**Kick-off: six-axis small industrial arm**

Our dealers equip small machine shops and assembly lines. They need a six-axis arm to load machines and move parts between fixtures. It runs from our existing controller cabinet. We plan 1,500 a year, at a works cost below €9,000 for the arm alone.

**Work**
- Payload is 7 kg. Reach is 908 mm from shoulder axis to wrist centre.
- The load's centre of mass may lie 120 mm ahead of the tool flange and 80 mm off its axis. The arm must hold it in any pose, all shift.
- At full stretch the flange moves at 4.5 m/s turning about the base, and at 5 m/s swinging up and down.
- Wrist tilt reaches 400°/s and the last axis 600°/s.
- Travel: base ±200°, elbow fold 145°, forearm roll ±180°, wrist tilt ±105°, last axis ±300°.
- Repeatability is ±0.03 mm.

**Fit**
- It stands on the floor, on four M8 bolts on a 205 mm square.
- The base with its sockets stays within 400 x 320 mm.
- Mass is at most 75 kg.
- The tool flange follows ISO 9409-1-31.5-4-M5.
- Supply is 200 V for the drives and 24 V for control.
- Two 5 bar air lines and eight input signals must be available near the hand. No cable or hose of ours may hang outside the arm.
- It works indoors, to IP40.

**Safety and service**
- The arm must not drop when power is cut, and must resume afterwards without homing.
- The first three axes need mechanical end stops that catch the loaded arm at full speed. Parts spent in such a crash may be replaced.
- A dealer's technician must be able to change any motor, belt or the cabling on site with hand tools.

Processes and suppliers are open.

# The design

**What the load asks of the joints**

1. **Worst pose.** The load's centre lies 205 mm ahead of the wrist centre and 80 mm aside, so 220 mm away. That asks 7 × 9.81 × 0.22 = 15.1 N m of the wrist. At full stretch the shoulder carries 7 × 9.81 × 1.128 = 77 N m of load and an estimated 109 N m of its own links, 186 N m in all.

2. **Links.** 435 mm from J2 to J3, a 50 mm offset and 470 mm to the wrist centre give 435 + √(50² + 470²) = 908 mm. J4, J5 and J6 meet in one point.

3. **Strain wave reducers on all axes.** Repeatability rules out backlash at a joint's output. Each unit brings its own crossed roller output bearing.

**Getting the lines through a base that turns past half a turn**

4. **J1 motor beside the axis.** A motor under the reducer would block the centre, where the harness must rise. The 750 W motor therefore stands 92 mm aside and drives a hollow 80:1 unit by a 32:40 belt, 100:1 in all. The base stays at 343 x 274 mm with its sockets. An acetal sleeve keeps the cables off the spinning bore.

5. **A stop that toggles.** A fixed stop can't allow ±200°. A 12 mm pin under the turret pushes a loose steel dog along a slot to a nylon buffer at either end, at ±243°. Full speed with 7 kg at 908 mm is an estimated 178 J. Over 22 mm of crush that is 178 / 0.022 = 8.1 kN on average, and 12 kN at most. With the load's centre at 1,128 mm it is about 40 J more, for which the buffer isn't sized yet.

**The shoulder: torque against speed**

6. **J2 direct, 100:1, in oil.** With a belt and an 80:1 unit the reducer's input would turn slower, but the size 32 unit bears only 153 N m at 80:1, against 178 at 100:1. On grease it may turn at 4,800 rpm, which is 288°/s or 4.99 m/s at the flange, just short. In oil it runs at 5,350 rpm: 321°/s and 5.56 m/s. The price is O-rings, a breather, and level and drain plugs.

7. **Motor inside the barrel.** The 128 mm motor lies on J2's axis and ends in the hollow far trunnion. The harness coils round a drum on its back like a clock spring.

**Elbow and wrist**

8. **J3 motor 176 mm down the arm.** On the axis, the 120 mm motor would either stand out beside the arm or fill the elbow, where the lines pass. A 20:25 belt and an 80:1 unit give 100:1. The upper arm's beam is swept back so that the forearm folds to 162°.

9. **Wrist motors in the forearm fork.** Each is 101 mm long and can't fit in a wrist 74 mm wide. Belts run down both prongs. J5 has a flat 80:1 unit; at 6,000 rpm, 100:1 would give only 360°/s. J6 is driven by a cross shaft, mitre gears and a 50:1 unit. Tilting J5 turns J6 a little, and the controller corrects this.

10. **No cable or hose crosses J5 or J6.** Air and signals come out under the forearm. Behind them the lines lie in three loose turns, 630 mm long, so J4's 200° is 317° a metre.

| Axis | Needed, N m | Motor through gearing, N m | Reducer, N m |
|---|---|---|---|
| J1 | acceleration only | 179 | 153 |
| J2 | 186 | 179 | 178 |
| J3 | about 78 (48 load, 30 links, estimated) | 95 | 82 |
| J4 | 16 | 19 | 33 |
| J5 | 16 | 19 | 24 |
| J6 | 5.5 | 19 × 50/80 = 12 | 7 |

Motor figures are rated torque at 3,000 rpm × ratio × 0.75.

**Structure**

11. **Forks at J2, J3 and J5.** The reducer holds one side and a thin-section bearing the other. A one-sided arm would put all tilting on the reducer's bearing and leave no hollow trunnion for the lines.

12. **Cast aluminium A356.** Iron is 2.7 times as dense and would endanger the 75 kg. Milling from solid would start the base alone from a 40 kg block, which the cost aim forbids. Gravity dies with sand cores give closed hollow links at this volume. Stress is low: J3's 178 N m peak on the forearm tube's 4 mm wall gives about 178,000 / 41,000 = 4 MPa. The fork's cut-out prongs and the stops' seats are still to be calculated. Pouring and stiffness set the walls.

13. **Output screws.** J2's 433 N m peak at 36 mm radius is 12 kN. Twelve M5 screws of class 10.9 or better, tightened to 9 kN each, hold 16 kN at friction 0.15.

**Making**

- Seven links: gravity die cast, T6, 1.2° draft, 2 mm stock on machined faces. Both seats of a joint are finished in one clamping.
- Connector box: pressure die cast A380.
- Eight covers from six moulds: PC-ABS, 2.8 mm wall, at least 1° of draft on the walls. The arm covers are alike on both sides, and so are the wrist covers.
- Hub, adapter, trunnions, wrist sleeve, cross shaft and tool flange: turned C45. Running seats are ground.
- Hollow pulleys and J5 bearing holder: turned 6061.
- Motor plates, harness bridge, plug panel, lids and cable saddles: laser cut, bent where needed.
- Cable sleeves and loop guide: moulded acetal. J1 buffers: moulded PA6. Other pads: sawn acetal. J1's stop dog and J3's two stop blocks: sawn S235 bar.
- Bought: six braked motors in three powers, with battery-backed absolute encoders; six reducers, five belts, bearings, seals, connectors and fittings.

**Assembly**

1. Fit J1's plate, reducer, motor and belt to the base; tension the belt, grease the reducer and fit the motor cover. Then add seal, buffers, dog and sleeve. Bolt the shoulder on through its roof, and fit its lid and the two pads that stop J2.
2. Lower the upper arm between the cheeks and push in the trunnion. Slide in the J2 motor and reducer as one unit and close it with the hub.
3. Fit the J3 stops, elbow, reducer, trunnion, motor and belt.
4. Fit J4's drive, the forearm tube and the fork.
5. Hold the wrist in the fork; add the J5 reducer, sleeve, bearing holder, J6 reducer, flange, motors and belts.
6. Feed the harness down from the elbow, its small plugs one by one through J1. Clamp and connect it.
7. Tension the other belts by spring balance, fill the other grease and the oil, set the origins with pins and, at J6, a gauge, close the remaining covers and run in.

For service, the five belted motors slide on slotted plates and the harness parts at couplings.

**Check against the brief**

- Payload and reach: 7 kg and 908 mm, met.
- Holding all shift in any pose: met in torque, not yet shown for heat. At rest the gearing's friction helps to hold, so at full stretch J2's 186 N m asks its motor for 186 / 100 = 1.9 N m, of 179 / (100 × 0.75) = 2.4 rated. The reducer's 178 N m is a life rating for turning; standing still, it is far from its 433 N m peak. Lifting there is about 5% over the rating and can't go on all shift; whether the work needs that is an open question to the buyer. The motor's heat in the closed barrel is to be worked out and tested, and long stops are best left to the brake. A larger unit would also need a larger motor, with more mass at the shoulder. The other axes stay within their rated torque, J3 by only about 4 N m on estimated masses, which must be confirmed from the model. Holding asks J3's motor for only 78 / 100 = 0.8 N m of 1.3.
- Flange speed: 4.99 and 5.56 m/s, met by gearing. Wrist: 450 and 720°/s, met.
- Travel: ±240°, 162°, ±200°, ±120° and ±360°, met.
- Repeatability: to be tested. There are no encoders on the outputs.
- Mass: 67 kg as drawn, met.
- Base area: 343 x 274 mm, met. Bolt square and tool flange: met.
- Supply: 200 V drives and 24 V control, met. The encoders also take 5 V from the cabinet. The buyer has yet to say whether the existing one gives that and has drivers to suit these motors.
- Air, signals and hidden lines: met, with two air outlets and eight inputs under the forearm, 141 to 169 mm behind the wrist centre, and all lines inside.
- IP40: to be tested.
- Holding without power: every motor has a brake; to be tested. J2's must hold 1.9 N m, which its order has to name. Position is kept by three cells, which must be changed one at a time.
- End stops: present on J1 to J3, but sized for too little energy at J1 and J3: J1's buffers for 178 J of about 218, and J3's pads for 65 J, while at 360°/s the load alone, 693 mm out, has ½ × 7 × 4.35² = 66 J. J2's pads have no sum yet. Before release all three stops must be sized for the load's worst place, enlarged where the sums ask for it, and crash tested. Buffers and pads are changed afterwards. J4 to J6 rely on the controller alone.
- Service: **missed** for J1's and J2's motors, otherwise to be tried by a technician. J1's motor comes out downwards, so the arm must be unbolted; J2's needs its oil drained. Hand tools can't steady 67 kg unbolted, so before release J1's motor must be made to come out sideways, through a covered opening in the base, whose stiffness has to be worked out. With J3's motor or belt off, no brake holds the forearm, so J3's origin pin does, pushed in at 90° with the tool taken off: 30 N m at 62 mm is 480 N, or 19 MPa on the 5 x 5 mm that the pin fills in the elbow. If the motor is dead, a second person holds the forearm while the belt is slackened, and brings it to 90° by hand; that takes 64 N at the wrist centre and the gearing's drag. J2's motor comes out with its reducer, which leaves the arm one bearing and no brake: a prop bolted to the links must carry its torque and its near side, and has to be designed before release. The model still lacks both the opening and the prop.
- Cost: not costed; quotes for 1,500 a year must be set against the €9,000. Castings instead of solid, shared covers and three motor powers serve it.

design.py (build123d, millimetres) builds the pieces and their assembly, and ends with product, the parts list, where each made piece names the folder of its shop programs. Its other words: bodies: what moves as one, the first standing still; joins: how the copies of a body hold; joints: a tree, each at 0 in the pose drawn; stops: copies that meet at the end of a range; couples: gears, screws, belts and cables; followers: pushed along until they touch; cables: drawn only; order: each copy with the way it comes from, and how far; show: about six seconds of the product at work; stands: false if it is held, hung or bolted down; mounted: what a wall, door or bench holds; pushed: stays until it is moved on; yearly: how many are made in a year; spec: the ratings, loads, sizes and flows of such a product; drives: what moves each axis; tools: tool points with their payload. Part 1 of 5:

FILE: design.py
"""Six-axis industrial arm: 7 kg payload, 908 mm reach."""
import math
from collections import defaultdict, namedtuple
from contextlib import contextmanager
from functools import cache

from build123d import *


# Axes. The arm reaches toward -x; J3 is 0 with the forearm in line with the upper arm.
J2_HEIGHT, UPPER_ARM, ELBOW_OFFSET, FOREARM, WRIST = 400, 435, 50, 470, 85
POSE = {"J1": -7, "J2": -11, "J3": 111.5, "J4": 0, "J5": 80, "J6": 0}
RANGE = {"J1": (-240, 240), "J2": (-110, 130), "J3": (0, 162), "J4": (-200, 200), "J5": (-120, 120), "J6": (-360, 360)}
# To set an origin, a pin is passed through one link into the next, with J3 at 90 and the others at 0; at J6 a gauge joins the flange's pin hole to the wrist's.
ORIGIN_PIN, ORIGIN_DEPTH, ROOF_HOLE = 5, 5, 8  # J1's hole opens in the roof
ORIGIN = {"J1": (-96, 8), "J2": (-55, -55), "J3": (44, 44), "J4": (50, -22), "J5": (29, 29), "J6": (-29.5, 33)}  # across each axis

# Shop sizes
DRAFT = 1.2  # cast faces that look square lean from the parting
STOCK, LEAD_IN, PILOT, SLIP = 2, 0.5, 2, 0.03  # PILOT: depth of a centring recess; SLIP comes off a spigot
COVER_WALL, COVER_DRAFT, WELL_FLOOR = 2.8, 2, 3.5
PITCH = {3: 0.5, 4: 0.7, 5: 0.8, 6: 1.0, 8: 1.25}
CLEARANCE = {3: 3.4, 4: 4.5, 5: 5.5, 6: 6.6, 8: 9}
COUNTERBORE, SLOT, LASER_PLAY = {3: 6.2, 4: 8, 5: 9.5, 6: 11}, 3, 0.5  # SLOT: how far a motor plate slides to tighten its belt
HEAD = {3: (5.5, 2.5), 4: (7, 3), 5: (8.5, 4), 6: (10, 5)}  # cap screws: head, key
WASHER, COUNTERSINK, CLINCH = {4: (4.3, 9, 0.8), 5: (5.3, 10, 1)}, 9, (5.4, 0.9, 7.9, 2)  # ISO 7089; for M4; an M4 clinch nut's shank and body
DOWEL_LENGTH, PULL_HOLE = {3: 8, 4: 10, 5: 16, 8: 20}, 5  # by diameter; PULL_HOLE takes the hook of the spring balance that tightens a belt
FACE_RING, BORE_RING = (1.5, 2.381, 1.2), (2, 3, 1.5)  # O-rings: cord, width and depth of the groove
RING_LEAD = (20, 2)  # angle and length of the lead-in of a bore that takes an O-ring, after ISO 3601-2

# Bought drives. The reducers are of the high-torque series, but J5's is of the flat series, with its lower torque.
Reducer = namedtuple("Reducer", "series kind size ratio torque od flange pcd n m body depth outz outd opcd on om pin shaft end grams")
REDUCER = {
    "J1": Reducer("high-torque", "hollow", 32, 80, 153, 147, 11, 132, 12, 5, 115, 32.5, 25, 97, 72, 12, 5, 5, 36, 39.5, 4200),
    "J2": Reducer("high-torque", "motor shaft", 32, 100, 178, 147, 11, 132, 12, 5, 115, 16, 35, 97, 72, 12, 5, 5, 19, 16, 3800),
    "J3": Reducer("high-torque", "input shaft", 25, 80, 82, 110, 8, 101, 12, 4, 90, 0, 46, 76, 57, 12, 4, 4, 14, 15.5, 2000),
    "J4": Reducer("high-torque", "hollow", 20, 50, 33, 95, 8, 84, 12, 3, 74, 25.5, 19, 62, 46, 8, 4, 4, 21, 31.5, 1330),
    "J5": Reducer("flat", "input shaft", 20, 80, 24, 70, 7, 64, 8, 3, 58, 0, 29, 48, 34, 8, 5, 4, 8, 12, 650),
    "J6": Reducer("high-torque", "input shaft", 14, 50, 7, 73, 7, 65, 8, 3, 56, 18, 14, 52, 47, 6, 3, 3, 8, 49, 520),
}
R1, R2, R3, R4, R5, R6 = REDUCER.values()
HOLLOW_END = {"J1": (54, 45, 4), "J4": (34, 27.5, 3)}  # input end: diameter, bolt circle, thread
END_SCREW, END_WEB = (6, 16), 4  # it draws J2's wave generator against the end of the motor's shaft
# J1, J3, J4 and J5 are greased by a nipple and an outlet under their covers. J2 is sealed and runs in oil.
# J6's ports stay open to the wrist's gear room, which is sealed and half filled with semi-fluid grease.
PORT, PORT_DEPTH, J1_PORTS = 6, 8, ((72, 108), -22)  # J1's are radial: turns and height
# J2's ports stay upright in the hub, under the boss cover. Oil is poured in at the breather's port, or topped up by an oil gun at the nipple, until it runs
# from the level plug. The drain opens the very bottom of the room, inside and outside the flexible cup, and has its own O-ring.
J2_PORTS, OIL_WAY, DRAIN_RING = {"breather": (0, 24), "level": (0, -24), "drain": (0, -37.5)}, 4, 7
# J3's and J5's outputs are centred by a spigot, whose hole is bored together with the far bearing's seat: diameter and length.
OUTPUT_SPIGOT = {R3: (44, 5), R5: (22, 4)}
REAR_PORTS = {R3: [(-35, 0), (35, 0)], R4: [(-22.5, -22.5), (22.5, -22.5)], R5: [(0, -24), (0, 24)], R6: [(-21, 0), (21, 0)]}
OUTPUT_RING, ADAPTER_RING, J6_RING, SLEEVE_RING = {R2: 58, R5: 42}, 73, -6, 3  # the bores of O-rings on faces; the places of those on spigots
# Compact braked servos. J3's and the wrist's are ordered with shafts shorter than the usual 30 and 25, to end at their pulleys
Motor = namedtuple("Motor", "name watts frame flange pilot pcd m shaft reach stator brake encoder grams")
M750 = Motor("750 W motor", 750, 80, 8, 70, 90, 6, 19, 35, 62, 28, 38, 3000)
M400 = Motor("400 W motor", 400, 60, 7, 50, 70, 5, 14, 23.5, 62, 30, 28, 1600)
M100 = Motor("100 W motor", 100, 40, 5, 30, 46, 3, 8, 25, 50, 24, 27, 630)
M100_SHORT = M100._replace(name="100 W wrist motor", reach=14)
Belt = namedtuple("Belt", "pitch width teeth driven driver")
BELT = {"J1": Belt(5, 12, 73, 40, 32), "J3": Belt(5, 9, 93, 25, 20), "J4": Belt(5, 9, 47, 32, 20), "J5": Belt(3, 6, 94, 24, 24), "J6": Belt(3, 6, 124, 24, 24)}
TOOTH = {5: (0.57, 3.2, 2.2), 3: (0.38, 2, 1.3)}  # by pitch: land under the pitch line, groove width, groove depth
TOOTH_TIP, TOOTH_FLARE = {5: 0.48, 3: 0.26}, 7  # the grooves are ISO 13050 H5M and H3M: a round root, flared flanks and this radius at each tip
BEARING = {"J2": (100, 125, 13), "J3": (60, 78, 10), "J5": (35, 47, 7), "Shaft": (8, 16, 5)}
PRESS, FLOAT = 0.02, 0.5  # how tight a bearing ring or dowel sits; how far a support bearing may move along its seat
SEAL_WIDTH, SEAL_LIP, SEAL_RIM, FACE_LIP = 7, 0.5, 0.2, 1  # lips and rims are drawn so far into what they press on
SEAL = {"J2": (105, BEARING["J2"][1], SEAL_WIDTH), "J3": (65, BEARING["J3"][1], SEAL_WIDTH), "Motor": (M750.shaft, 35, SEAL_WIDTH), "Shaft": (BEARING["Shaft"][0], 14, 4)}
MITRE_TEETH, MITRE_BACK, MITRE_SCREW = 20, 24, 17  # module 1; hub end and set screw from the apex

# Base
FOOT, FOOT_THICK, BOLT_SQUARE, COLUMN, BASE_TOP, BASE_WALL = 245, 20, 205, 105.5, 222, 16
BLOCK_HALF, BLOCK_TOP, BACK = 78, 200, FOOT / 2
BAY_HALF, BAY_END, BAY_STEP, BAY_TOP, BAY_OPEN, BAY_REBATE = 73, 149, 110, 142, 43, 4
J1_SEAT, J1_WELL, J1_DECK, J1_SEAL, J1_SEAL_BORE = 205, R1.od + 2, 12, (185, 5), 175
# J1's stop toggles: a pin under the turret pushes a dog against a buffer at one end or the other of a slot in the base. The dog fills the height from the
# slot's floor to the turret, so it can't tip. Full speed with 7 kg at reach is 178 J: the buffer's cells close by some 22 at 5 to 12 kN, and it is changed
J1_STOP, J1_STOP_PIN = 243, (12, 24, 18)  # the pin's diameter, length and depth
J1_DOG, DOG_INNER, DOG_HALF = (9.5, 22.2), 74.6, 13  # thick and high; its inner face from the axis; half the angle between its ends
J1_TRACK, J1_SLOT, J1_SLOT_TURN, J1_HAUNCH = 80.5, (12.7, 15.6), 30, (70, 6)  # the slot's radius, width and depth, and where its middle lies; the deck thickens under it
J1_BUFFER, BUFFER_CELLS, BUFFER_FLOOR = (12.2, 15), (8, 8.6, 7.3), 2.5  # wide and high; the cells' number, diameter and pitch in degrees; the end cells have floors
BOTTOM_OPEN, BOTTOM_RECESS, BOTTOM_DEPTH, BOTTOM_HALF, BOTTOM_END = 170, 202, 5, 58, 142
BASE_RIBS, RIB, ARM_RIB = (150, 195, 240, 285), 10, 150
REAR_WALL, REAR_WINDOW, BASE_SADDLE = 10, (100, 54, 123), 52  # the window's width, height and centre height
BAY_SCREWS = [(x, y) for x in (-53, 53) for y in (113, 129)]
HOOD_TOP, HOOD_POSTS, HOOD_POST = 208, [(-14, 134), (14, 134)], 50
BOX_DEPTH, BOX_HALF, BOX_LOW, BOX_HIGH, BOX_KNEE, BOX_WALL = 76, 74, 24, 196, 139, 3
BOX_SCREWS = [(y, z) for y in (-66, 66) for z in (BOX_LOW + 8, 115, BOX_HIGH - 8)]
SOCKETS, AIR_THREAD = {"CN1": (32, 0, True), "CN2": (25, 120, False)}, 12  # thread, turn of the key, pins or holes: neither cable fits the other's socket
BOX_EARTHS, BOX_BOSS = [(-52, 62), (-36, 62)], (10, 10)
# The harness ends in small plugs, which pass through J1, on a panel that stands on two posts in the box
PANEL, PANEL_THICK, PANEL_AT, PANEL_POSTS = (114, 36), 1.52, (0, 129), [(-52, 0), (52, 0)]
PANEL_PITCHES, PANEL_ROWS = (23, 18), (("Hand", "J6", "J5", "J4"), ("J1", "J2", "J3"))
PANEL_PLUGS = {name: ((1.5 - k) * PANEL_PITCHES[0], (row - 0.5) * PANEL_PITCHES[1]) for row, names in enumerate(PANEL_ROWS) for k, name in enumerate(names)}
PANEL_COUPLING, PANEL_PLUG, PANEL_PLAY = (18, 10, 16, 4), (16, 7.5, 14), 0.4  # the socket: wide, high, behind and before the panel; the plug: wide, high, long
BOX_PORTS = {"CN1": (-26, 112, SOCKETS["CN1"][0]), "CN2": (26, 112, SOCKETS["CN2"][0]), "Air 1": (-15, 62, AIR_THREAD), "Air 2": (15, 62, AIR_THREAD)}  # y, z, thread; the machine cables plug in here
BATTERY_BOARD, BATTERY_BOARD_AT, HOLDER_AT, BASE_EARTHS = (54, 46), (-28, 62), (27, 62), [(-40, 165), (-28, 165)]
BOARD_THICK, BOARD_POST = 1.6, 6

# Shoulder
TURRET, TURRET_FOOT, TURRET_FLOOR, CHIN_FOOT, CHIN_SLOPE = 111, 224, 238, 232, 0.55
RIDGE, RIDGE_RADIUS, ROOF_PITCH, ROOF_WALL, ROOF_OPEN = 282, 6, 26, 9, 92  # the ridge lies under the arm
ROOF_ROOM = 52  # the hollow under the roof ends so far from the ridge, and the pads stand on solid metal
CHEEK, CHEEK_CHIN, CHEEK_DROP, CHEEK_IN, CHEEK_OUT, CHEEK_FLOOR, CHEEK_WALL = 95, 54, 138, 77, 121, 89, 10
HUB, HUB_THICK, HUB_PCD, HUB_BORE = 176, 12, 163, 150
HUB_PIN_HOLE = R2.pin + 0.3  # the hub's recess centres it, and the dowel only lines up its oil ports
J2_TRUNNION = (130, 6, 117, 105, 87)  # flange, its thickness, bolt circle, spigot, seat
BOSS, BOSS_TOP, BOSS_HEIGHT, SHOULDER_COVER = 74, 56, 29, 10
BOSS_COVER_SCREWS = [(x, z) for x in (-15, 15) for z in (-79, 79)]
FAR_COVER_SCREWS = [(0, 85), (-83, 18), (83, 18), (-59, -80), (59, -80)]
LID, LID_SCREWS, LID_THICK = (57, 128), (40, 55), 1.52  # down each slope, across
# x, y, height, the slopes along x and y at which the arm lands flat on them, and the floor under the screw. They stop J2 at 132 and -113.7,
# and can crush by 6 before the arm meets a screw, the lid or the roof. The arm is shipped on the rear one
J2_PADS = {"J2 front pad": (-62, 62, 22.5, 4, 24, 4.5), "J2 rear pad": (72, 62, 11.3, 4, 4, 2.5)}
PAD, PAD_GRIP, PAD_THREAD, PAD_DOWEL = 22.225, 9.5, 11, (0, -8)  # PAD_GRIP: how far its screw enters the roof's thread
LIFTING_THREAD, LIFTING_BOSS = (8, 16), (25, 15)  # for the lifting jigs' M8 x 25 screws: size and depth; the length and width of the bosses behind them
SADDLE, SADDLE_SCREWS, SADDLE_THICK, SADDLE_BEND, SHOULDER_SADDLE, ARM_SADDLE = (27, 15, 12, 57), 23, 1.21, 1.5, 46, -108
SADDLE_THREAD, SCREW_WAY = 6.5, 14  # the way is cored through the far chin's lip, under the cover, for the saddle's lower screw and its key
SHOULDER_EARTHS, EARTH_THREAD, ROOF_RUN = [(-34, 322), (-20, 322)], 6.5, 255  # ROOF_RUN: the harness's height under the roof
# The harness crosses J2 like a clock spring: it lies on edge in the far cheek and coils in to a drum that turns with the arm
LOOP, LOOP_SIDE, LOOP_END, LOOP_DIVE = (70, 33.5), 111, 135, 27  # outer and inner radius; its y; the turn at which it leaves the drum, and its bend there
DRUM_GUIDE, GUIDE_FLANGE, GUIDE_RIBS, GUIDE_TIES = (27.3, 24.7, 84), (37, 3, 64), (13.5, 2.6, 34, 46), (26, 41)  # radii, length; radius, thickness, bolt circle; inside, thick, high, long

# Upper arm, from J2
BARREL, BARREL_END, ARM_WALL, BEAM_TOP = 93.5, 76, 10, (34, 258, 66)  # the beam's top is rounded one way only
# height; front: crown, crease; half width; back: crease, crown. The front clears the folded forearm however it is rolled.
BEAM = [(-30, -80, -64, 73, 78, 82), (20, -87, -61, 73, 95, 99), (80, -75, -51, 73, 100, 104), (150, -58, -39, 74, 98, 102),
        (210, -42, -28, 78, 94, 98), (270, -25, -16, 83, 87, 91), (340, -8, -2, 84, 74, 78)]
BEAM_WALLS = (ARM_WALL, ARM_WALL, ARM_WALL, 8.5, 7, 7, 7)  # at each height
FORK_TURN, FORK_TOP, FORK_BOTTOM, FORK_LENGTH, FORK_IN, FORK_SEAT, FORK_OUT = 12, 77, 57, 180, 80, 88, 101
ARM_COVER, ARM_WELL_FLOOR, ARM_COVER_SCREWS = 15, 5, [(0, 67), (-66, -13), (66, -13), (-52, -130), (52, -130), (0, -229)]
ARM_LEDGES = [(0, 57, 0), (-46, -96, 96), (46, -96, 84)]  # place and turn
LEDGE, LEDGE_HOLES, CLIP_HOLE = (40, 10), 30, 5.5  # CLIP_HOLE: the depth of the covers' blind holes
BEAM_HOLE, MARK_PAD = (77, 70), (163, 12, 1.2, 15)  # the pad's turn, width, height and length; it runs in to the cheek's edge
ARM_COUPLINGS, ARM_EARTHS = {"J2": (42, -84), "J3": (-42, -84)}, [(-39, -171), (39, -171)]  # in the far cheek
J3_TRUNNION = (104, 4, 92, 80, FORK_SEAT)
J3_PLATE, J3_PLATE_SCREWS = 96, [(x, z) for x in (-38, 38) for z in (-13, 13)]
# At J3 the elbow's near collar lands on acetal pads, which crush and are then changed. Full speed with 7 kg is 65 J: the round pad takes it in 5.5 at 13 kN
# when the arm is stretched, and the fold pad in 2.6 at 25 kN, before the forearm meets the beam. Two hardened dowels key each steel block to the cheek.
J3_PAD, J3_PAD_FLOOR, J3_PAD_THREAD, STOP_DOWEL = (14.3, 20), 4.5, 6.5, 8  # diameter and length
J3_STOP, J3_STOP_SUNK, J3_STOP_GRIP = (11.1, 54, 38.1), 5, 12  # thick, high, long; how deep its screws' heads and its dowels sit
J3_WING, J3_PAD_SEAT, J3_PAD_LEAN = (0.5, 4.8), (10, -15.5, 2.4), 9  # its wing clears the cheek and reaches in past the rim; the pad on it is met at -1
J3_FOLDED, J3_FOLD_STOP = 162.4, 80.5  # the angle at which the fold stop is met, and its distance from the axis
FOLD_STOP, FOLD_STOP_SUNK, FOLD_STOP_SCREWS, FOLD_STOP_DOWELS = (72, 15.9, 19), 8, [(14, 0), (65, 0)], [(29, 0), (50, 0)]  # long, wide, high

# Elbow, from J3
ELBOW_FRONT, ELBOW_SEAM, ELBOW_DRUM, ELBOW_SIDE, COLLAR, COLLAR_FOOT, ELBOW_WALL = -93, -14, 72.5, 78, 87, 4, 6
ELBOW_OPEN, ELBOW_LIP, ELBOW_SHELF, ELBOW_SHELF_SCREWS = 53, -26, -42, [(y, z) for y in (-28, 28) for z in (-12, 9)]
SHELF_THICK = 6  # from the J4 motor plate's seat to the cored face that the belt passes
ELBOW_COVER, ELBOW_COVER_GAP, ELBOW_COVER_END, ELBOW_COVER_SCREWS, ELBOW_GROOVE = (15, 14, 93), 0.4, -30, [(-44, 88), (44, 88)], 10
ELBOW_LUG, ELBOW_LUG_SCREWS = 66, [(-44, -17), (44, -17)]  # they hold the cover's lower end
# A bridge under J4 carries the forearm's coupling between two saddles, so that no twist reaches its contacts
ELBOW_SADDLE, J4_SADDLE, BRIDGE_HALF, BRIDGE_THICK, ELBOW_EARTHS = 51, -36, 45, 3.04, [(38, 45), (38, -45)]
SECTION_REAR, SECTION_FRONT = (63, 58, 59, 42), (60, 53, 56, 39)  # half width, half height, crease

# Forearm, from above J3 along J4
TUBE_START, TUBE_END, TUBE_FLANGE, TUBE_WINDOW, TUBE_PCD = -94, -272, 12, 50, 70
TUBE_WALLS = [(-135, 7), (-160, 4), (TUBE_END + TUBE_FLANGE, 4)]  # place and thickness
TUBE_PAD = (12, 12, 1)  # by the seam, on top: long, wide, high
COIL, COIL_TURNS, COIL_START = 34, 3, -122  # the forearm's lines lie in a loose coil of this radius, which opens and closes as J4 rolls
COLLAR_END, NOTCH, PRONG, PRONG_IN, PRONG_SEAT, PRONG_OUT, PLATE_SEAT = -284, -397, 49, 38, 44, 54, 46.5
FORK_WALL, FORK_BAY, FORK_WINDOW, BAY_SEAT, FORK_EARTH = 8, (-398, -295, 38), (-388, -297, 23), 49, (-335, 29)
BELT_WAY = (-446, -390, 17)  # cored through the ribs of each prong: from, to, half height
PRONG_BOSS, PRONG_HOLE = (-405, 45, 49, 11), (-426, 25)  # the bosses' x, y, top and width; they run in to the prongs' edges
WRIST_COVER, WRIST_COVER_HALF = 14, 44.3
WRIST_COVER_SCREWS = [(-FOREARM - 39, 0), (-408, -36.5), (-408, 36.5), (-291, -36.5), (-291, 36.5)]
WRIST_COVER_BOSSES = [(-365, -33), (-365, 33)]
PLATE, PLATE_MIDDLE, PLATE_HOLE, PLATE_SCREWS = (115, 72), -339, (34, 14), [(x, y) for x in (-53, 53) for y in (-31, 31)]
WRIST_PLATE_SCREWS = [(x, z) for x in (-13, 13) for z in (-29, 29)]
HAND_BOARD, HAND_BOARD_AT, AIR_OUTLETS = (42, 40), -25, [(10, 10), (10, -10)]  # on the bottom plate
HAND_PLUGS, HAND_SOCKETS, HAND_THREAD = [(-9, -7.5), (-9, 7.5)], [(38, -18.5), (38, 18.5)], 8  # on the hand board, on the bottom plate

# Wrist, from its centre
DRUM, DRUM_SIDE, NOSE_END, WRIST_WALL = 48, 37, -58, 5.5
SLEEVE_SEAT, SLEEVE_FLANGE, SLEEVE_PCD, SLEEVE_SPIGOT, SLEEVE_END = 31, 56.5, 51, 44, 51
SLEEVE_BOSS, SLEEVE_THREAD = (10, 12), 7  # the sleeve's screws stand outside its O-ring, so their holes end blind in bosses: diameter, depth
WRIST_BELT = {-1: 58.7, 1: 57.5}  # J5's passes over its reducer's screws, and its pulleys end flush with their shafts
WRIST_PLUGS, WRIST_SHOULDER, SLEEVE_WALL = (-20, 44.2), -49, 8  # the gear room's filler and drain: x and height
# J5's and J6's dowels are pressed so deep into the wrist housing and the tool flange, over an anvil, and slide into the reducers' outputs,
# whose small bearings take no pressing force. J5's ends flush with the inside of its wall
LINK_DOWEL = {R5: WRIST_WALL, R6: 4.5}
TOOL_PCD, TOOL_SPIGOT, TOOL_RECESS, TOOL_PIN = 31.5, 40, 20, 5  # ISO 9409-1-31.5-4-M5

# What follows from them
J1_OUT = J1_SEAT + R1.outz
J3_OUT = FORK_SEAT + R3.flange - R3.outz
J3_WALL = J3_OUT - 8
J4_OUT = ELBOW_FRONT - R4.outz
J4_WALL = J4_OUT - 8
J5_OUT = PRONG_SEAT + R5.flange - R5.outz
J6_OUT = NOSE_END - R6.outz
SLEEVE_BORE, CABLE_SLEEVE = {"J1": 56, "J4": 32}, {"J1": (60, 34, 30, 84, 1.02), "J4": (38, 20.4, 18.2, 67, 0.52)}  # collar, outside, inside, length, draft
SLEEVE_COLLAR = PILOT - 0.2
MOTOR_PLATE = {"J1": 6.35, "J3": 4.76, "J4": 3.04, "Wrist": 3.04}
BOTTOM_THICK, TOP_THICK, UNDER_THICK = 2.28, 1.52, 3.04

# Turned pieces as steps (diameter, end), outside and inside
TURNED = {
    "J2 hub": ([(HUB - 4 * SLIP, HUB_THICK)], [(R2.outd, PILOT), (0, HUB_THICK)]),
    "J2 motor adapter": ([(80 - SLIP, PILOT), (112, 12)], [(M750.pilot, 12)]),
    "J2 trunnion": ([(J2_TRUNNION[0], J2_TRUNNION[1]), (J2_TRUNNION[3] - SLIP, 24 - FLOAT), (BEARING["J2"][0] - SLIP, 37)], [(92, 37)]),
    "J3 trunnion": ([(J3_TRUNNION[0], J3_TRUNNION[1]), (J3_TRUNNION[3] - SLIP, 12), (SEAL["J3"][0] - SLIP, 21 - FLOAT), (BEARING["J3"][0] - SLIP, 31)], [(52, 31)]),
    "Wrist sleeve": ([(SLEEVE_SPIGOT - SLIP, 7), (SLEEVE_FLANGE, 11), (39, 15 - FLOAT), (BEARING["J5"][0] - SLIP, 27)], [(16 - PRESS / 2, 5), (SEAL["Shaft"][1], 10), (13, 22), (16 - PRESS / 2, 27)]),
    "J5 bearing holder": ([(R5.body - SLIP, 5), (R5.od, 5 + R5.flange)], [(BEARING["J5"][1] - 2 * PRESS, BEARING["J5"][2]), (43, 5 + R5.flange)]),
    "Cross shaft": ([(8 - PRESS / 4, 42), (10.5, 44), (8 - PRESS / 4, 53)], []),
    "Tool flange": ([(58, 9), (TOOL_SPIGOT - 0.02, 15)], [(R6.outd, PILOT), (12, 9), (TOOL_RECESS, 15)]),
    "J1 pulley": ([(62.8, 12.5), (57.6, 16.5)], [(R1.shaft, 14.5), (HOLLOW_END["J1"][0], 16.5)]),
    "J4 pulley": ([(50.1, 10), (40, 14)], [(R4.shaft, 12), (HOLLOW_END["J4"][0], 14)]),
}
SHAFT_FLATS, FLAT_DEPTH, KEY = [(0, 12), (45, 53)], 0.5, {14: (5, 2), 19: (6, 2.5)}  # keys: width, height over the shaft
ADAPTER_SCREWS, GAP = 100, 0.45  # GAP: between the fixed and the turning part of a bought unit

# Cables (diameter, finish), and their places across and through the bundle, in strands
POWER, SMALL_POWER, SIGNAL, HAND = (4.5, "black rubber"), (3.6, "black rubber"), (3.2, "grey plastic"), (3.6, "grey plastic")
HOSE, EARTH = (4, "blue plastic"), (2.4, "green plastic")
BUNDLE = {
    "J2": [(POWER, (2, 0)), (SIGNAL, (1.5, -1))], "J3": [(POWER, (-2, 0)), (SIGNAL, (-1.5, -1))], "J4": [(SMALL_POWER, (-1.5, 1)), (SIGNAL, (1.5, 1))],
    "J5": [(SMALL_POWER, (-0.5, 1)), (SIGNAL, (-1, 0))], "J6": [(SMALL_POWER, (0.5, 1)), (SIGNAL, (1, 0))], "Air": [(HOSE, (-0.5, -1)), (HOSE, (0.5, -1))], "Hand": [(HAND, (0, 0))],
    "Earth": [(EARTH, (-2.3, 0.8))], "Forearm earth": [(EARTH, (1.15, 0.75))],
}
MAIN_BUNDLE, FOREARM_BUNDLE = ("J2", "J3", "J4", "J5", "J6", "Air", "Hand", "Earth"), ("J5", "J6", "Air", "Hand", "Forearm earth")
COUPLINGS, COUPLING = {"Motor coupling": (18, 10), "Forearm coupling": (22, 18)}, (20, 14, 3)  # wide, high; the lengths of socket and plug, the foot's thickness
STRAND, CUSHION = 4.8, 0.5  # from one cable to the next; how far foam or rubber round them is squeezed
ROW = STRAND * math.sqrt(0.75)

UP = (Align.CENTER, Align.CENTER, Align.MIN)
DOWN = (Align.CENTER, Align.CENTER, Align.MAX)
CUT, KEEP = Mode.SUBTRACT, Mode.INTERSECT


def tan(degrees):
    return math.tan(math.radians(degrees))


def polar(pcd, n, start=0, centre=(0, 0)):
    turns = [math.radians(start + k * 360 / n) for k in range(n)]
    return [(centre[0] + pcd / 2 * math.cos(t), centre[1] + pcd / 2 * math.sin(t)) for t in turns]


def bolts(pcd, n, centre=(0, 0)):
    """A reducer's bolt ring; rings of eight stand clear of the axes."""
    return polar(pcd, n, 22.5 * (n == 8), centre)


def output_screws(r):
    """J2's stand clear of the axes, which leaves room for its drain."""
    return polar(r.opcd, r.on, 180 / r.on) if r is R2 else bolts(r.opcd, r.on)


def output_pin(r):
    """The dowel that clocks a link on its reducer stands midway between two screws."""
    return polar(r.opcd, 1, 180 / r.on * (r.on != 8 and r is not R2))


def coupling_screws(name):
    return polar(COUPLINGS[name][0] + 8, 2)


def shifted(points, du, dv):
    return [(u + du, v + dv) for u, v in points]


def level(z, points=((0, 0),), way=1):
    """Places (x, y) on a face that looks up or down; their z points out of the metal."""
    return [Plane((x, y, z), (1, 0, 0), (0, 0, way)).location for x, y in points]


def flank(y, points=((0, 0),), way=0):
    """Places (x, z) on a side face."""
    return [Plane((x, y, z), (1, 0, 0), (0, way or math.copysign(1, y), 0)).location for x, z in points]


def end(x, points=((0, 0),), way=-1):
    """Places (y, z) on a face that looks to the front or the back."""
    return [Plane((x, y, z), (0, 1, 0), (way, 0, 0)).location for y, z in points]


def upright(y, z=0, x=0):
    """A side face whose y points up."""
    return Plane((x, y, z), (-math.copysign(1, y), 0, 0), (0, math.copysign(1, y), 0)).location


def within(frame, places, lift=0):
    return [frame * place * Pos(0, 0, lift) for place in places]


def drilled(places, d, depth, above=0):
    with Locations(*within(Pos(), places, above)):
        Cylinder(d / 2, depth + above, align=DOWN, mode=CUT)


def tapped(places, m, depth, above=0):
    drilled(places, m, depth, above)
    drilled(places, round(m - PITCH[m] + 1e-6, 1), depth + 3 * PITCH[m])


def seat(places, d, depth, above=0):
    """A bore with its lead-in."""
    drilled(places, d, depth, above)
    with Locations(*places):
        Cone(d / 2 - LEAD_IN, d / 2 + LEAD_IN, 2 * LEAD_IN, align=DOWN, mode=CUT)


def ring_seat(places, d, depth):
    """A bore whose long lead-in opens wider than the O-ring that enters it."""
    angle, length = RING_LEAD
    drilled(places, d, depth)
    countersunk(places, d, d + 2 * length * tan(angle), 90 - angle)


def countersunk(places, d, top, slope=45):
    """The cone from a hole out to a larger diameter."""
    with Locations(*places):
        Cone(d / 2, top / 2, (top - d) / 2 * tan(slope), align=DOWN, mode=CUT)


def block(x, y, z, mode=Mode.ADD):
    """A box between two values on each axis."""
    with Locations((sum(x) / 2, sum(y) / 2, sum(z) / 2)):
        Box(*(abs(b - a) for a, b in (x, y, z)), mode=mode)


def near(a, b):
    return abs(a - b) < 0.1


def blend(builder, radius, where):
    """Rounds the edges whose middles lie there."""
    fillet(builder.edges().filter_by(lambda edge: where(edge @ 0.5)), radius)


def rounded(u, v, radius):
    with BuildSketch() as sketch:
        with Locations((sum(u) / 2, sum(v) / 2)):
            RectangleRounded(abs(u[1] - u[0]), abs(v[1] - v[0]), radius)
    return sketch.sketch


def disc(radius, centre=(0, 0)):
    with BuildSketch() as sketch:
        with Locations(centre):
            Circle(radius)
    return sketch.sketch


def curved_slot(radius, half, width):
    """About the origin, half an angle to each side of +x."""
    with BuildSketch() as sketch:
        with BuildLine(mode=Mode.PRIVATE) as track:
            CenterArc((0, 0), radius, -half, 2 * half)
        SlotArc(track.edge(), width)
    return sketch.sketch


def egg(top, bottom, length):
    """Two circles, one above the other, and their tangents."""
    sin = (top - bottom) / length
    cos = math.sqrt(1 - sin * sin)
    a, b = (top * cos, -top * sin), (bottom * cos, -length - bottom * sin)
    with BuildSketch() as sketch:
        with BuildLine():
            ThreePointArc(a, (0, top), (-a[0], a[1]))
            Line((-a[0], a[1]), (-b[0], b[1]))
            ThreePointArc((-b[0], b[1]), (0, -length - bottom), b)
            Line(b, a)
        make_face()
    return sketch.sketch


def across(sketch, y0, y1, mode=Mode.ADD):
    """An outline (x, z) drawn from one y to another."""
    extrude(Plane.XZ.offset(-y0) * sketch, amount=abs(y1 - y0), dir=(0, y1 - y0, 0), mode=mode)


def drafted(sketch, plane, half, taper=DRAFT):
    """A prism that tapers both ways from the parting."""
    with BuildPart() as prism:
        extrude(plane * sketch, amount=half, taper=taper)
        mirror(about=plane)
    return prism.part


def contour(steps, inside=False, start=0):
    """Radius and height along turned steps, with a chamfer on each outer corner."""
    points, sign = [], -1 if inside else 1
    for k, (d, stop) in enumerate(steps):
        near = [steps[j][0] if 0 <= j < len(steps) else None for j in (k - 1, k + 1)]
        for z, way, other in zip((start, stop), (1, -1), near):
            broken = d and (other is None or sign * (d - other) > 3 * LEAD_IN)
            points += [(d / 2 - sign * LEAD_IN, z), (d / 2, z + way * LEAD_IN)][::way] if broken else [(d / 2, z)]
        start = stop
    return points


def revolved(points, plane=Plane.XZ, axis=Axis.Z, mode=Mode.ADD):
    with BuildSketch(plane) as sketch:
        with BuildLine():
            Polyline(*points, close=True)
        make_face()
    revolve(sketch.sketch, axis, mode=mode)


def turned(outside, inside=(), start=0):
    revolved(contour(outside, False, start) + contour(inside or [(0, outside[-1][1])], True, start)[::-1])


def face_groove(z, bore, way=1, centre=(0, 0)):
    """For an O-ring, in a face that looks up or down."""
    cord, width, depth = FACE_RING
    inner, outer = (disc((bore + cord + side * width) / 2, centre) for side in (-1, 1))
    extrude(Plane.XY.offset(z) * (outer - inner), amount=depth, dir=(0, 0, -way), mode=CUT)


def spigot_groove(z, d):
    """For an O-ring, round a spigot."""
    _, width, depth = BORE_RING
    revolved([(d / 2 - depth, z - width / 2), (d / 2, z - width / 2), (d / 2, z + width / 2), (d / 2 - depth, z + width / 2)], mode=CUT)


def pitch_radius(belt, teeth):
    return teeth * belt.pitch / (2 * math.pi)


def span(belt):
    """The distance between the pulleys at which the belt is taut."""
    big, small = pitch_radius(belt, belt.driven), pitch_radius(belt, belt.driver)
    centres = 100
    for _ in range(20):
        slant = math.asin((big - small) / centres)
        centres = (belt.teeth * belt.pitch - big * (math.pi + 2 * slant) - small * (math.pi - 2 * slant)) / (2 * math.cos(slant))
    return centres


J1_MOTOR, J3_MOTOR, J4_MOTOR = span(BELT["J1"]), -span(BELT["J3"]), ELBOW_OFFSET - span(BELT["J4"])
WRIST_MOTOR = {-1: span(BELT["J5"]) - FOREARM, 1: span(BELT["J6"]) - FOREARM}
FORK = Pos(0, 0, UPPER_ARM) * Rot(0, -FORK_TURN, 0)  # the upper arm's cheeks
J2_CENTRE, J4_CENTRE, J5_CENTRE = (0, J2_HEIGHT), (0, ELBOW_OFFSET), (-FOREARM, 0)


def corners(size, inset=4):
    return [(u * (size[0] / 2 - inset), v * (size[1] / 2 - inset)) for u in (-1, 1) for v in (-1, 1)]


# Base: parted at its underside

FOOT_HOLES, FOOT_SPOT, FOOT_PAD = corners((BOLT_SQUARE, BOLT_SQUARE), 0), (18, 1), (2, 110, 15)
FOOT_PINS, FOOT_EARTH = [(-BOLT_SQUARE / 2, 80), (BOLT_SQUARE / 2, 86)], [(86, -111)]
BOTTOM_SCREWS = polar(187, 6) + [(-50.5, 130), (50.5, 130)]
BOTTOM_SCREWS = [p for p in BOTTOM_SCREWS if not 60 < p[1] < 100]
BOARD_SCREWS = shifted(corners(BATTERY_BOARD), *BATTERY_BOARD_AT)
HOLDER_SCREWS = shifted([(-7.6, 0), (7.6, 0)], *HOLDER_AT)
BASE_SADDLE_SCREWS, BLOCK_HOLE = [(-SADDLE_SCREWS, BASE_SADDLE), (SADDLE_SCREWS, BASE_SADDLE)], (99, -49)
J1_LAND = BASE_TOP - J1_SEAL[1]
SLOT_FLOOR, BUFFER_HALF = J1_LAND - J1_SLOT[1], (BUFFER_CELLS[0] - 1) * BUFFER_CELLS[2] / 2
DOG_TRAVEL = round(J1_STOP - 180 + math.degrees(math.asin(J1_STOP_PIN[0] / 2 / J1_TRACK)) + DOG_HALF, 1)
BUFFER_TURN = DOG_TRAVEL + DOG_HALF + math.degrees(math.asin(J1_BUFFER[0] / 2 / J1_TRACK)) + BUFFER_HALF
SLOT_HALF = round(BUFFER_TURN + BUFFER_HALF - math.degrees((J1_SLOT[0] - J1_BUFFER[0]) / 2 / J1_TRACK) + 0.05, 1)
BUFFER_SCREWS = [polar(2 * J1_TRACK, 1, J1_SLOT_TURN + way * (BUFFER_TURN + BUFFER_HALF))[0] for way in (-1, 1)]


def column(z):
    return COLUMN - z * tan(DRAFT)


def keyhole(d, half, reach):
    with BuildSketch() as sketch:
        Circle(d / 2)
        add(rounded((-half, half), (0, reach), 10))
    return sketch.sketch


@cache
def base_skin():
    bottom, flare, shaft = Plane.XY.offset(-STOCK), 8, [(0, 0), (COLUMN, 0), (column(BASE_TOP + STOCK), BASE_TOP + STOCK), (0, BASE_TOP + STOCK)]
    with BuildPart() as rear:
        revolved(shaft)
        extrude(bottom * rounded((0, BACK + 5.5), (-BLOCK_HALF, BLOCK_HALF), 5), amount=BLOCK_TOP + STOCK, taper=DRAFT)
        blend(rear, 4, lambda p: near(p.Z, BLOCK_TOP) and abs(p.Y) > BLOCK_HALF - 5 and p.X < BACK)
        blend(rear, flare, lambda p: p.X > 0 and abs(p.Y) > 1 and 50 < p.Z < BLOCK_TOP + 1 and near(math.hypot(p.X, p.Y), column(p.Z)))
    with BuildPart() as skin:
        extrude(bottom * rounded((-BACK, BACK), (-BACK, BACK), 20), amount=FOOT_THICK + STOCK, taper=DRAFT)
        blend(skin, 3, lambda p: near(p.Z, FOOT_THICK))
        revolved(shaft)
        blend(skin, flare, lambda p: near(math.hypot(p.X, p.Y), column(FOOT_THICK)))
        add(rear.part)
        for turn in (0, 90):  # the two pads that are pushed against stops when the robot is set up
            extrude(Pos(0, 0, -STOCK) * Rot(0, 0, turn) * rounded((-BACK - FOOT_PAD[0], -COLUMN), (-FOOT_PAD[1] / 2, FOOT_PAD[1] / 2), 2), amount=FOOT_PAD[2] + STOCK, taper=DRAFT)
        extrude(bottom * rounded((-BAY_HALF, BAY_HALF), (0, BAY_END), 10), amount=BAY_STEP + STOCK, taper=DRAFT)
        inner = BAY_HALF - BAY_REBATE - BAY_STEP * tan(DRAFT)
        extrude(Plane.XY.offset(BAY_STEP) * rounded((-inner, inner), (0, inner + BAY_END - BAY_HALF), 5), amount=BAY_TOP - 2 - BAY_STEP, taper=DRAFT)
        for side in (-1, 1):  # pads for the motor plate
            extrude(Plane.XY.offset(BAY_TOP - 3) * rounded((side * 45, side * 61), (106, 136), 6), amount=3 + STOCK, taper=3)
    return skin.part

@cache
def base_room():
    deck, floor, (inner, drop) = J1_SEAT - J1_DECK, 14, J1_HAUNCH
    with BuildPart() as room:
        revolved([(0, floor), (column(floor) - BASE_WALL, floor), (column(deck - drop) - BASE_WALL, deck - drop), (inner + drop, deck - drop), (inner, deck), (0, deck)])
        fillet(room.edges().filter_by(GeomType.CIRCLE).filter_by(lambda edge: edge.radius > inner + drop + 1), 6)
        for turn in BASE_RIBS:
            extrude(Rot(0, 0, turn) * rounded((BOTTOM_OPEN / 2 - 10, COLUMN), (-RIB / 2, RIB / 2), 4), amount=deck, mode=CUT)
        extrude(Plane.XY.offset(floor + 1) * rounded((0, BACK - REAR_WALL), (-66, 66), 8), amount=BLOCK_TOP - floor - 11)
        extrude(Plane.XY.offset(floor + 2) * rounded((-58, 58), (0, 135), 8), amount=BAY_TOP - floor - 14)
        extrude(Plane.XY.offset(-10) * keyhole(BOTTOM_OPEN, BAY_OPEN, 134), amount=floor + 20)
        extrude(Plane.XY.offset(BAY_STEP) * rounded((-BAY_OPEN, BAY_OPEN), (0, 134), 3), amount=deck - 6 - BAY_STEP)
        width, height, middle = REAR_WINDOW
        extrude(Plane.YZ.offset(BACK - 20) * rounded((-width / 2, width / 2), (middle - height / 2, middle + height / 2), 10), amount=40)
        revolved([(0, deck - 5), (R1.body / 2 - STOCK, deck - 5), (R1.body / 2 - STOCK, J1_SEAT + STOCK), (J1_WELL / 2 - STOCK, J1_SEAT + STOCK),
                  (J1_WELL / 2 - STOCK, BASE_TOP + 10), (0, BASE_TOP + 10)])
    return room.part


@cache
def make_base():
    with BuildPart() as base:
        add(base_skin())
        add(base_room(), mode=CUT)
        block((-200, 200), (-200, 200), (-10, 0), CUT)
        block((BACK, 200), (-200, 200), (-10, 250), CUT)
        block((-200, 200), (-200, 200), (BASE_TOP, 250), CUT)
        for side in (-1, 1):
            block((side * 44, side * 62), (105, 137), (BAY_TOP, BAY_TOP + 5), CUT)
        # four M8 bolts and two 6 mm pins hold the robot down
        drilled(level(FOOT_THICK, FOOT_HOLES), CLEARANCE[8], FOOT_THICK)
        drilled(level(FOOT_THICK, FOOT_HOLES), *FOOT_SPOT)
        tapped(level(FOOT_THICK, FOOT_EARTH), 4, 8)
        drilled(level(0, FOOT_PINS, -1), 6, 10)
        drilled(level(BASE_TOP), *J1_SEAL)
        drilled(level(BASE_TOP), J1_WELL, BASE_TOP - J1_SEAT)
        extrude(Pos(0, 0, J1_LAND) * Rot(0, 0, J1_SLOT_TURN) * curved_slot(J1_TRACK, SLOT_HALF, J1_SLOT[0]), amount=J1_SLOT[1], dir=(0, 0, -1), mode=CUT)
        tapped(level(SLOT_FLOOR, BUFFER_SCREWS), 3, 7)
        drilled(level(BASE_TOP, [ORIGIN["J1"]]), ORIGIN_PIN, ORIGIN_DEPTH)
        tapped(level(BLOCK_TOP, [BLOCK_HOLE]), 5, 4)
        seat(level(J1_SEAT), R1.body, J1_DECK + 1)
        tapped(level(J1_SEAT, polar(R1.pcd, R1.n)), R1.m, J1_DECK)
        tapped(level(BAY_TOP, BAY_SCREWS), 5, 12)
        extrude(keyhole(BOTTOM_RECESS, BOTTOM_HALF, BOTTOM_END), amount=BOTTOM_DEPTH, mode=CUT)
        tapped(level(BOTTOM_DEPTH, BOTTOM_SCREWS, -1), 4, 7)
        tapped(end(BACK, BOX_SCREWS + BASE_EARTHS, 1), 4, 10)
        tapped(end(BACK, BOARD_SCREWS + HOLDER_SCREWS, 1), 3, REAR_WALL)
        drilled(end(BACK, BASE_SADDLE_SCREWS, 1), CLEARANCE[4], REAR_WALL + 1)
        countersunk(end(BACK, BASE_SADDLE_SCREWS, 1), CLEARANCE[4], COUNTERSINK)
    return base.part


# Shoulder: parted through both its axes

CHEEK_PAD, CHEEK_PAD_HOLES = (44, 1), [(-10, -108), (10, -108)]  # the pad stands clear of the cheek for the cutter
MARK_FLAT, ROOF_HOLE_FLOOR = (33, 1.2, -93, -81), 231  # a flat on the near cheek's rim: its turn, depth and two sides
STOP_PIN_AT = polar(2 * J1_TRACK, 1, J1_SLOT_TURN + 180)


def roof(x, y):
    """A place on the pitched roof."""
    return Pos(x, y, RIDGE - abs(x) * tan(ROOF_PITCH)) * Rot(0, math.copysign(ROOF_PITCH, x), 0)


def gable(inset):
    top, reach = RIDGE - inset / math.cos(math.radians(ROOF_PITCH)), 130
    with BuildSketch() as sketch:
        Polygon((-reach, 200), (reach, 200), (reach, top - reach * tan(ROOF_PITCH)), (0, top), (-reach, top - reach * tan(ROOF_PITCH)), align=None)
        fillet(sketch.vertices().sort_by(Axis.Y)[-1], RIDGE_RADIUS)
    return sketch.sketch


def chin(inset, foot):
    """The cone about J1 by which the cheeks run into the turret."""
    with BuildPart() as cone:
        revolved([(0, foot), (TURRET - inset, foot), (TURRET - inset, CHIN_FOOT), (TURRET - inset + 150 * CHIN_SLOPE, CHIN_FOOT + 150), (TURRET - inset + 150 * CHIN_SLOPE, 520), (0, 520)])
    return cone.part


def shield(inset=0):
    return Pos(*J2_CENTRE) * egg(CHEEK - inset, CHEEK_CHIN - inset, CHEEK_DROP)


LID_PLACES = [roof(side * LID_SCREWS[0] * math.cos(math.radians(ROOF_PITCH)), y) for side in (-1, 1) for y in (-LID_SCREWS[1], LID_SCREWS[1])]
LIFTING_HOLES = [Plane((way * x, side * y, z), (0, 1, 0), (way, 0, -0.3)).location for way in (-1, 1) for side in (-1, 1) for x, y, z in ((66.7, 88, 296), (66.7, 104, 296))]
PAD_DOWELS = [roof(x, y) * Pos(*PAD_DOWEL) for x, y, *_ in J2_PADS.values()]
LOOP_SLANT = math.degrees(math.asin(LOOP[0] / (J2_HEIGHT - ROOF_RUN)))
SLANT = Pos(0, 0, ROOF_RUN) * Rot(0, LOOP_SLANT, 0)  # the harness climbs the far cheek along a tangent of its loop
SHOULDER_SADDLE_SCREWS = within(SLANT, flank(CHEEK_FLOOR, polar(2 * SADDLE_SCREWS, 2, 0, (0, SHOULDER_SADDLE))))


@cache
def shoulder_skin():
    with BuildPart() as cheeks:
        across(shield(), -130, 130)
        add(chin(0, 200), mode=KEEP)
        with BuildSketch() as gap:
            Polygon((0, CHEEK_IN), (150, CHEEK_IN + 150 * tan(DRAFT)), (150, 150), (-150, 150), (-150, CHEEK_IN + 150 * tan(DRAFT)), align=None)
            mirror(about=Plane.XZ)
        extrude(gap.sketch, amount=520, dir=(0, 0, 1), mode=KEEP)
    with BuildPart() as skin:
        across(gable(0), -130, 130)
        Cylinder(TURRET - 0.5, 300, align=UP, mode=KEEP)
        add(cheeks.part)
        add(drafted(rounded((-130, -95), (J2_HEIGHT + CHEEK - 10, J2_HEIGHT + CHEEK + CHEEK_PAD[1] + 1.5), 1), Plane.YZ, CHEEK_PAD[0] / 2))
        add(drafted(rounded((-CHEEK_OUT - 4, CHEEK_OUT + 4), (TURRET_FOOT - 4, 520), 1), Plane.YZ, 130), mode=KEEP)
        blend(skin, 5, lambda p: abs(abs(p.Y) - CHEEK_IN) < 2 and RIDGE - 27 < p.Z < RIDGE and abs(p.X) < 40)
        blend(skin, 3, lambda p: near(math.hypot(p.X, p.Y), TURRET - 0.5) and abs(p.Y) < CHEEK_FLOOR and near(p.Z, roof(p.X, 0).position.Z))
        turn, depth, *sides = MARK_FLAT
        across(Pos(*J2_CENTRE) * Rot(0, 0, -turn) * rounded((-20, 20), (CHEEK - depth, CHEEK + 3), 1), *sides, CUT)
    return skin.part


@cache
def shoulder_room():
    floor = TURRET_FLOOR + STOCK
    with BuildPart() as pockets:
        across(shield(CHEEK_WALL), CHEEK_FLOOR, 140)
        across(shield(CHEEK_WALL), -CHEEK_FLOOR, -140)
        add(chin(CHEEK_WALL + 1, 200), mode=KEEP)
        block((-130, 130), (-150, 150), (floor, 520), KEEP)
        across(disc(CHEEK, J2_CENTRE), -70, -150, CUT)
        for x, z in shifted(FAR_COVER_SCREWS, *J2_CENTRE):
            across(disc(8, (x, z)), 70, 150, CUT)
        for place in LIFTING_HOLES[1::2]:  # bosses keep these holes blind
            (x, y, z), out = (place * Pos(0, 0, -LIFTING_BOSS[0] / 2)).position, place.z_axis.direction
            with BuildSketch(mode=Mode.PRIVATE) as boss:
                with Locations((x, z)):
                    SlotOverall(*LIFTING_BOSS, rotation=math.degrees(math.atan2(out.Z, out.X)))
            across(boss.sketch, math.copysign(70, y), y + math.copysign(7, y), CUT)
        with BuildPart(mode=CUT):  # the chins stay closed below the covers
            across(rounded((-90, 90), (200, 330), 1), CHEEK_OUT - 7, 150)
            across(rounded((-90, 90), (200, 330), 1), 7 - CHEEK_OUT, -150)
            across(Pos(*J2_CENTRE) * shoulder_cover_outline(6), -160, 160, CUT)
    with BuildPart() as room:
        across(gable(ROOF_WALL), -130, 130)
        with Locations((0, 0, floor)):
            Cylinder(TURRET - 12, 100, align=UP, mode=KEEP)
        block((-ROOF_ROOM, ROOF_ROOM), (-130, 130), (200, 300), KEEP)
        with Locations((0, 0, floor + 5)):
            Cylinder(ROOF_OPEN / 2, 50, align=UP)
        add(pockets.part)
        x, _, z = SHOULDER_SADDLE_SCREWS[0].position
        across(disc(SCREW_WAY / 2, (x, z)), CHEEK_FLOOR, 140)
        across(disc(HUB_BORE / 2 - STOCK, J2_CENTRE), -70, -140)
        across(disc(HUB / 2 - STOCK, J2_CENTRE), HUB_THICK - CHEEK_OUT - STOCK, -140)
        across(disc(J2_TRUNNION[3] / 2 - STOCK, J2_CENTRE), 70, 100)
        with Locations((0, 0, 200)):
            Cylinder(SLEEVE_BORE["J1"] / 2 - STOCK, 50, align=UP)
            Cylinder(R1.body / 2, J1_OUT - 4 - 200, align=UP)
    return room.part


@cache
def make_shoulder():
    flange, _, pcd, spigot, face = J2_TRUNNION
    with BuildPart() as shoulder:
        add(shoulder_skin())
        add(shoulder_room(), mode=CUT)
        block((-200, 200), (-200, 200), (200, TURRET_FOOT), CUT)
        for side in (-1, 1):
            block((-200, 200), (side * CHEEK_OUT, side * 200), (200, 520), CUT)
        drilled(level(TURRET_FOOT, way=-1), R1.body + 4, J1_OUT - PILOT - TURRET_FOOT)
        seat(level(J1_OUT - PILOT, way=-1), R1.outd, PILOT)
        drilled(level(J1_OUT, way=-1), CABLE_SLEEVE["J1"][0] + 0.4, PILOT)
        drilled(level(J1_OUT, way=-1), SLEEVE_BORE["J1"], 12)
        drilled(level(J1_OUT, polar(R1.opcd, R1.on), -1), CLEARANCE[R1.om], 10)
        drilled(level(J1_OUT, output_pin(R1), -1), R1.pin + PRESS, 10)
        drilled(level(TURRET_FLOOR + 4), R1.opcd + 12, 4)
        drilled(level(TURRET_FOOT, STOP_PIN_AT, -1), J1_STOP_PIN[0] - 1.5 * PRESS, J1_STOP_PIN[2] + 0.5)
        drilled(level(ROOF_HOLE_FLOOR, [ORIGIN["J1"]]), ORIGIN_PIN, ROOF_HOLE_FLOOR - TURRET_FOOT)
        drilled(level(ROOF_HOLE_FLOOR, [ORIGIN["J1"]]), ROOF_HOLE, 0, 12)
        countersunk(level(ROOF_HOLE_FLOOR, [ORIGIN["J1"]]), ORIGIN_PIN, ROOF_HOLE, 31)
        drilled(flank(CHEEK_FLOOR, shifted([ORIGIN["J2"]], *J2_CENTRE)), ORIGIN_PIN, CHEEK_FLOOR - CHEEK_IN)
        seat(flank(-CHEEK_OUT, [J2_CENTRE]), HUB, HUB_THICK)
        drilled(flank(-CHEEK_OUT, [J2_CENTRE]), HUB_BORE, 46)
        tapped(flank(HUB_THICK - CHEEK_OUT, polar(HUB_PCD, 8, 22.5, J2_CENTRE)), 6, 12)
        drilled(flank(face, [J2_CENTRE]), flange + 2, 0, STOCK + 1)
        seat(flank(face, [J2_CENTRE]), spigot, 12)
        tapped(flank(face, polar(pcd, 6, 0, J2_CENTRE)), 5, 10)
        tapped(flank(CHEEK_OUT, shifted(FAR_COVER_SCREWS, *J2_CENTRE)), 4, 10)
        tapped(SHOULDER_SADDLE_SCREWS, 4, SADDLE_THREAD)
        tapped(flank(CHEEK_FLOOR, SHOULDER_EARTHS), 4, EARTH_THREAD)
        tapped(LID_PLACES, 4, ROOF_WALL)
        tapped([roof(x, y) for x, y, *_ in J2_PADS.values()], 5, PAD_THREAD)
        drilled(PAD_DOWELS, 3 - PRESS, DOWEL_LENGTH[3] / 2 + 0.5)
        block((-50, 50), (-130, -90), (J2_HEIGHT + CHEEK + CHEEK_PAD[1], 520), CUT)
        tapped(level(J2_HEIGHT + CHEEK + CHEEK_PAD[1], CHEEK_PAD_HOLES), 5, 4)
        tapped(LIFTING_HOLES, *LIFTING_THREAD, 2)
    return shoulder.part


# Upper arm: parted down its middle

FORK_FLARE = math.degrees(math.asin((FORK_TOP - FORK_BOTTOM) / FORK_LENGTH))
J3_STOP_PLACE = FORK * Rot(0, FORK_FLARE, 0) * end(FORK_TOP, [(-FORK_IN, 0)], 1)[0] * Rot(0, -DRAFT, 0)
J3_STOP_ROW, J3_STOP_START, CHEEK_PLATE = (FORK_IN - FORK_OUT) / 2, FORK_IN - FORK_OUT + 0.5, FORK_SEAT + STOCK - FORK_IN
J3_STOP_SCREWS, J3_STOP_DOWELS = [(J3_STOP_ROW, y) for y in (-25.5, -36.5)], [(J3_STOP_ROW, y) for y in (-15, -47)]
J3_PAD_PLACE, FOLD_PAD_PLACE = Pos(J3_PAD_SEAT) * Rot(J3_PAD_LEAN - 90, 0, 0), end(0, [(0, FOLD_STOP[2] / 2)])[0]  # on their blocks
# The fold stop lies inside the near cheek, where the collar's foot arrives
FOLD_FACE = COLLAR_FOOT + (FORK_IN - FOLD_STOP[2]) * tan(DRAFT) - J3_PAD[1]
FOLD_PLACE = Pos(0, 0, UPPER_ARM) * Rot(0, 90 - J3_FOLDED, 0) * Plane((-J3_FOLD_STOP, -FORK_IN, FOLD_FACE), (0, 0, -1), (0, 1, 0)).location
FOLD_HOLES, FOLD_DOWELS = (within(FOLD_PLACE, level(-CHEEK_PLATE, points, -1)) for points in (FOLD_STOP_SCREWS, FOLD_STOP_DOWELS))
ARM_SADDLE_SCREWS = [(-SADDLE_SCREWS, ARM_SADDLE), (SADDLE_SCREWS, ARM_SADDLE)]
ARM_COUPLING_SCREWS = [point for at in ARM_COUPLINGS.values() for point in shifted(coupling_screws("Motor coupling"), *at)]
BEAM_HOLE_PLACE = flank(-BEAM[2][3], [BEAM_HOLE])


def beam(walls):
    with BuildPart() as part:
        for inset, (z, nose, front, half, back, heel) in zip(walls, BEAM):
            nose, front, half, back, heel = nose + inset, front + inset, half - inset, back - inset, heel - inset
            with BuildSketch(Plane.XY.offset(z)) as section:
                with BuildLine():
                    ThreePointArc((front, half), (nose, 0), (front, -half))
                    Line((front, -half), (back, -half))
                    ThreePointArc((back, -half), (heel, 0), (back, half))
                    Line((back, half), (front, half))
                make_face()
                fillet(section.vertices(), 6)
        loft()
        x, z, radius = BEAM_TOP
        with BuildSketch() as outline:
            add(disc(radius - inset, (x, z)))
            Polygon((x - radius + inset, z), (-130, 0), (-130, -50), (150, -50), (150, 0), (x + radius - inset, z), align=None)
        across(outline.sketch, -100, 100, KEEP)
    return part.part


@cache
def upper_arm_skin():
    with BuildPart() as skin:
        add(drafted(disc(BARREL), Plane.XZ, BARREL_END + STOCK))
        add(beam([0] * len(BEAM)))
        outline = egg(FORK_TOP, FORK_BOTTOM, FORK_LENGTH)
        with BuildPart(mode=Mode.PRIVATE) as cheeks:
            extrude(Plane.XZ.offset(FORK_IN) * outline, amount=FORK_OUT + STOCK - FORK_IN, taper=DRAFT)
            extrude(Plane.XZ.offset(FORK_IN) * (outline & disc(FORK_BOTTOM + 1, (0, -FORK_LENGTH)) & rounded((-90, 90), (-250, -185), 1)), amount=-8)
            mirror(about=Plane.XZ)
            turn, wide, high, long = MARK_PAD
            extrude(Plane.XZ.offset(FORK_IN) * Rot(0, 0, turn) * rounded((FORK_TOP - 5, FORK_TOP + high), (-wide / 2, wide / 2), 1), amount=long, taper=DRAFT)
        add(FORK * cheeks.part)
        blend(skin, 4, lambda p: near(math.hypot(p.X, p.Z), BARREL - abs(p.Y) * tan(DRAFT)) and p.Z > -5 and 1 < abs(p.Y) < BARREL_END - 2 and not near(p.Z, 0))
        x, z, radius = BEAM_TOP
        blend(skin, 5, lambda p: near(math.hypot(p.X - x, p.Z - z), radius) and p.Z > z + 1 and abs(p.Y) < FORK_IN - 1)
    return skin.part


@cache
def upper_arm_room():
    bearing, shoulder = BEARING["J2"][1], BARREL_END - SEAL_WIDTH - BEARING["J2"][2]
    with BuildPart() as cheeks:
        across(egg(FORK_TOP - 7, FORK_BOTTOM - 7, FORK_LENGTH), FORK_SEAT + STOCK, 120)
        for point in ARM_COVER_SCREWS:
            across(disc(7, point), 80, 130, CUT)
        mirror(about=Plane.XZ)
        across(Rot(0, 0, -FORK_FLARE) * rounded((FORK_TOP - J3_STOP_GRIP - 5, FORK_TOP), (-J3_STOP[1] - 2, 0), 5), -80, -130, CUT)  # behind the stop's dowels
        across(rounded((-32, 32), (J3_MOTOR - 33, J3_MOTOR + 34), 5), -60, -100)
        across(rounded((-10, 10), (J3_MOTOR - 44, J3_MOTOR), 4), -60, -100)  # the motor goes in with its leads plugged
        across(rounded((-28, 28), (J3_MOTOR - 33, J3_MOTOR + 34), 10), 60, 100)
        across(disc(R3.body / 2 - STOCK), -70, -100)
        across(disc(J3_TRUNNION[3] / 2 - STOCK), 70, 100)
    with BuildPart() as room:
        add(beam(BEAM_WALLS))
        block((-150, 150), (-100, 100), (-60, 30), CUT)
        with BuildSketch(Plane.XY.offset(ARM_RIB)) as rib:
            Rectangle(300, 300)
            add(rounded((-25, 76), (-52, 54), 16), mode=CUT)
        extrude(rib.sketch, amount=RIB, mode=CUT)
        across(disc(BARREL - 1 - ARM_WALL), 9 - BARREL_END, BARREL_END - 9)
        across(disc(R2.pcd / 2 + 7), -R2.depth + 1 - BARREL_END + 2 * R2.depth - 2, -90, CUT)
        across(disc(bearing / 2 + 8), shoulder - 4, 90, CUT)
        across(disc(R2.body / 2 - STOCK), -40, -90)
        across(disc(bearing / 2 - 4), 40, 90)
        across(disc(bearing / 2 - STOCK), shoulder + STOCK, 90)
        add(FORK * cheeks.part)
    return room.part
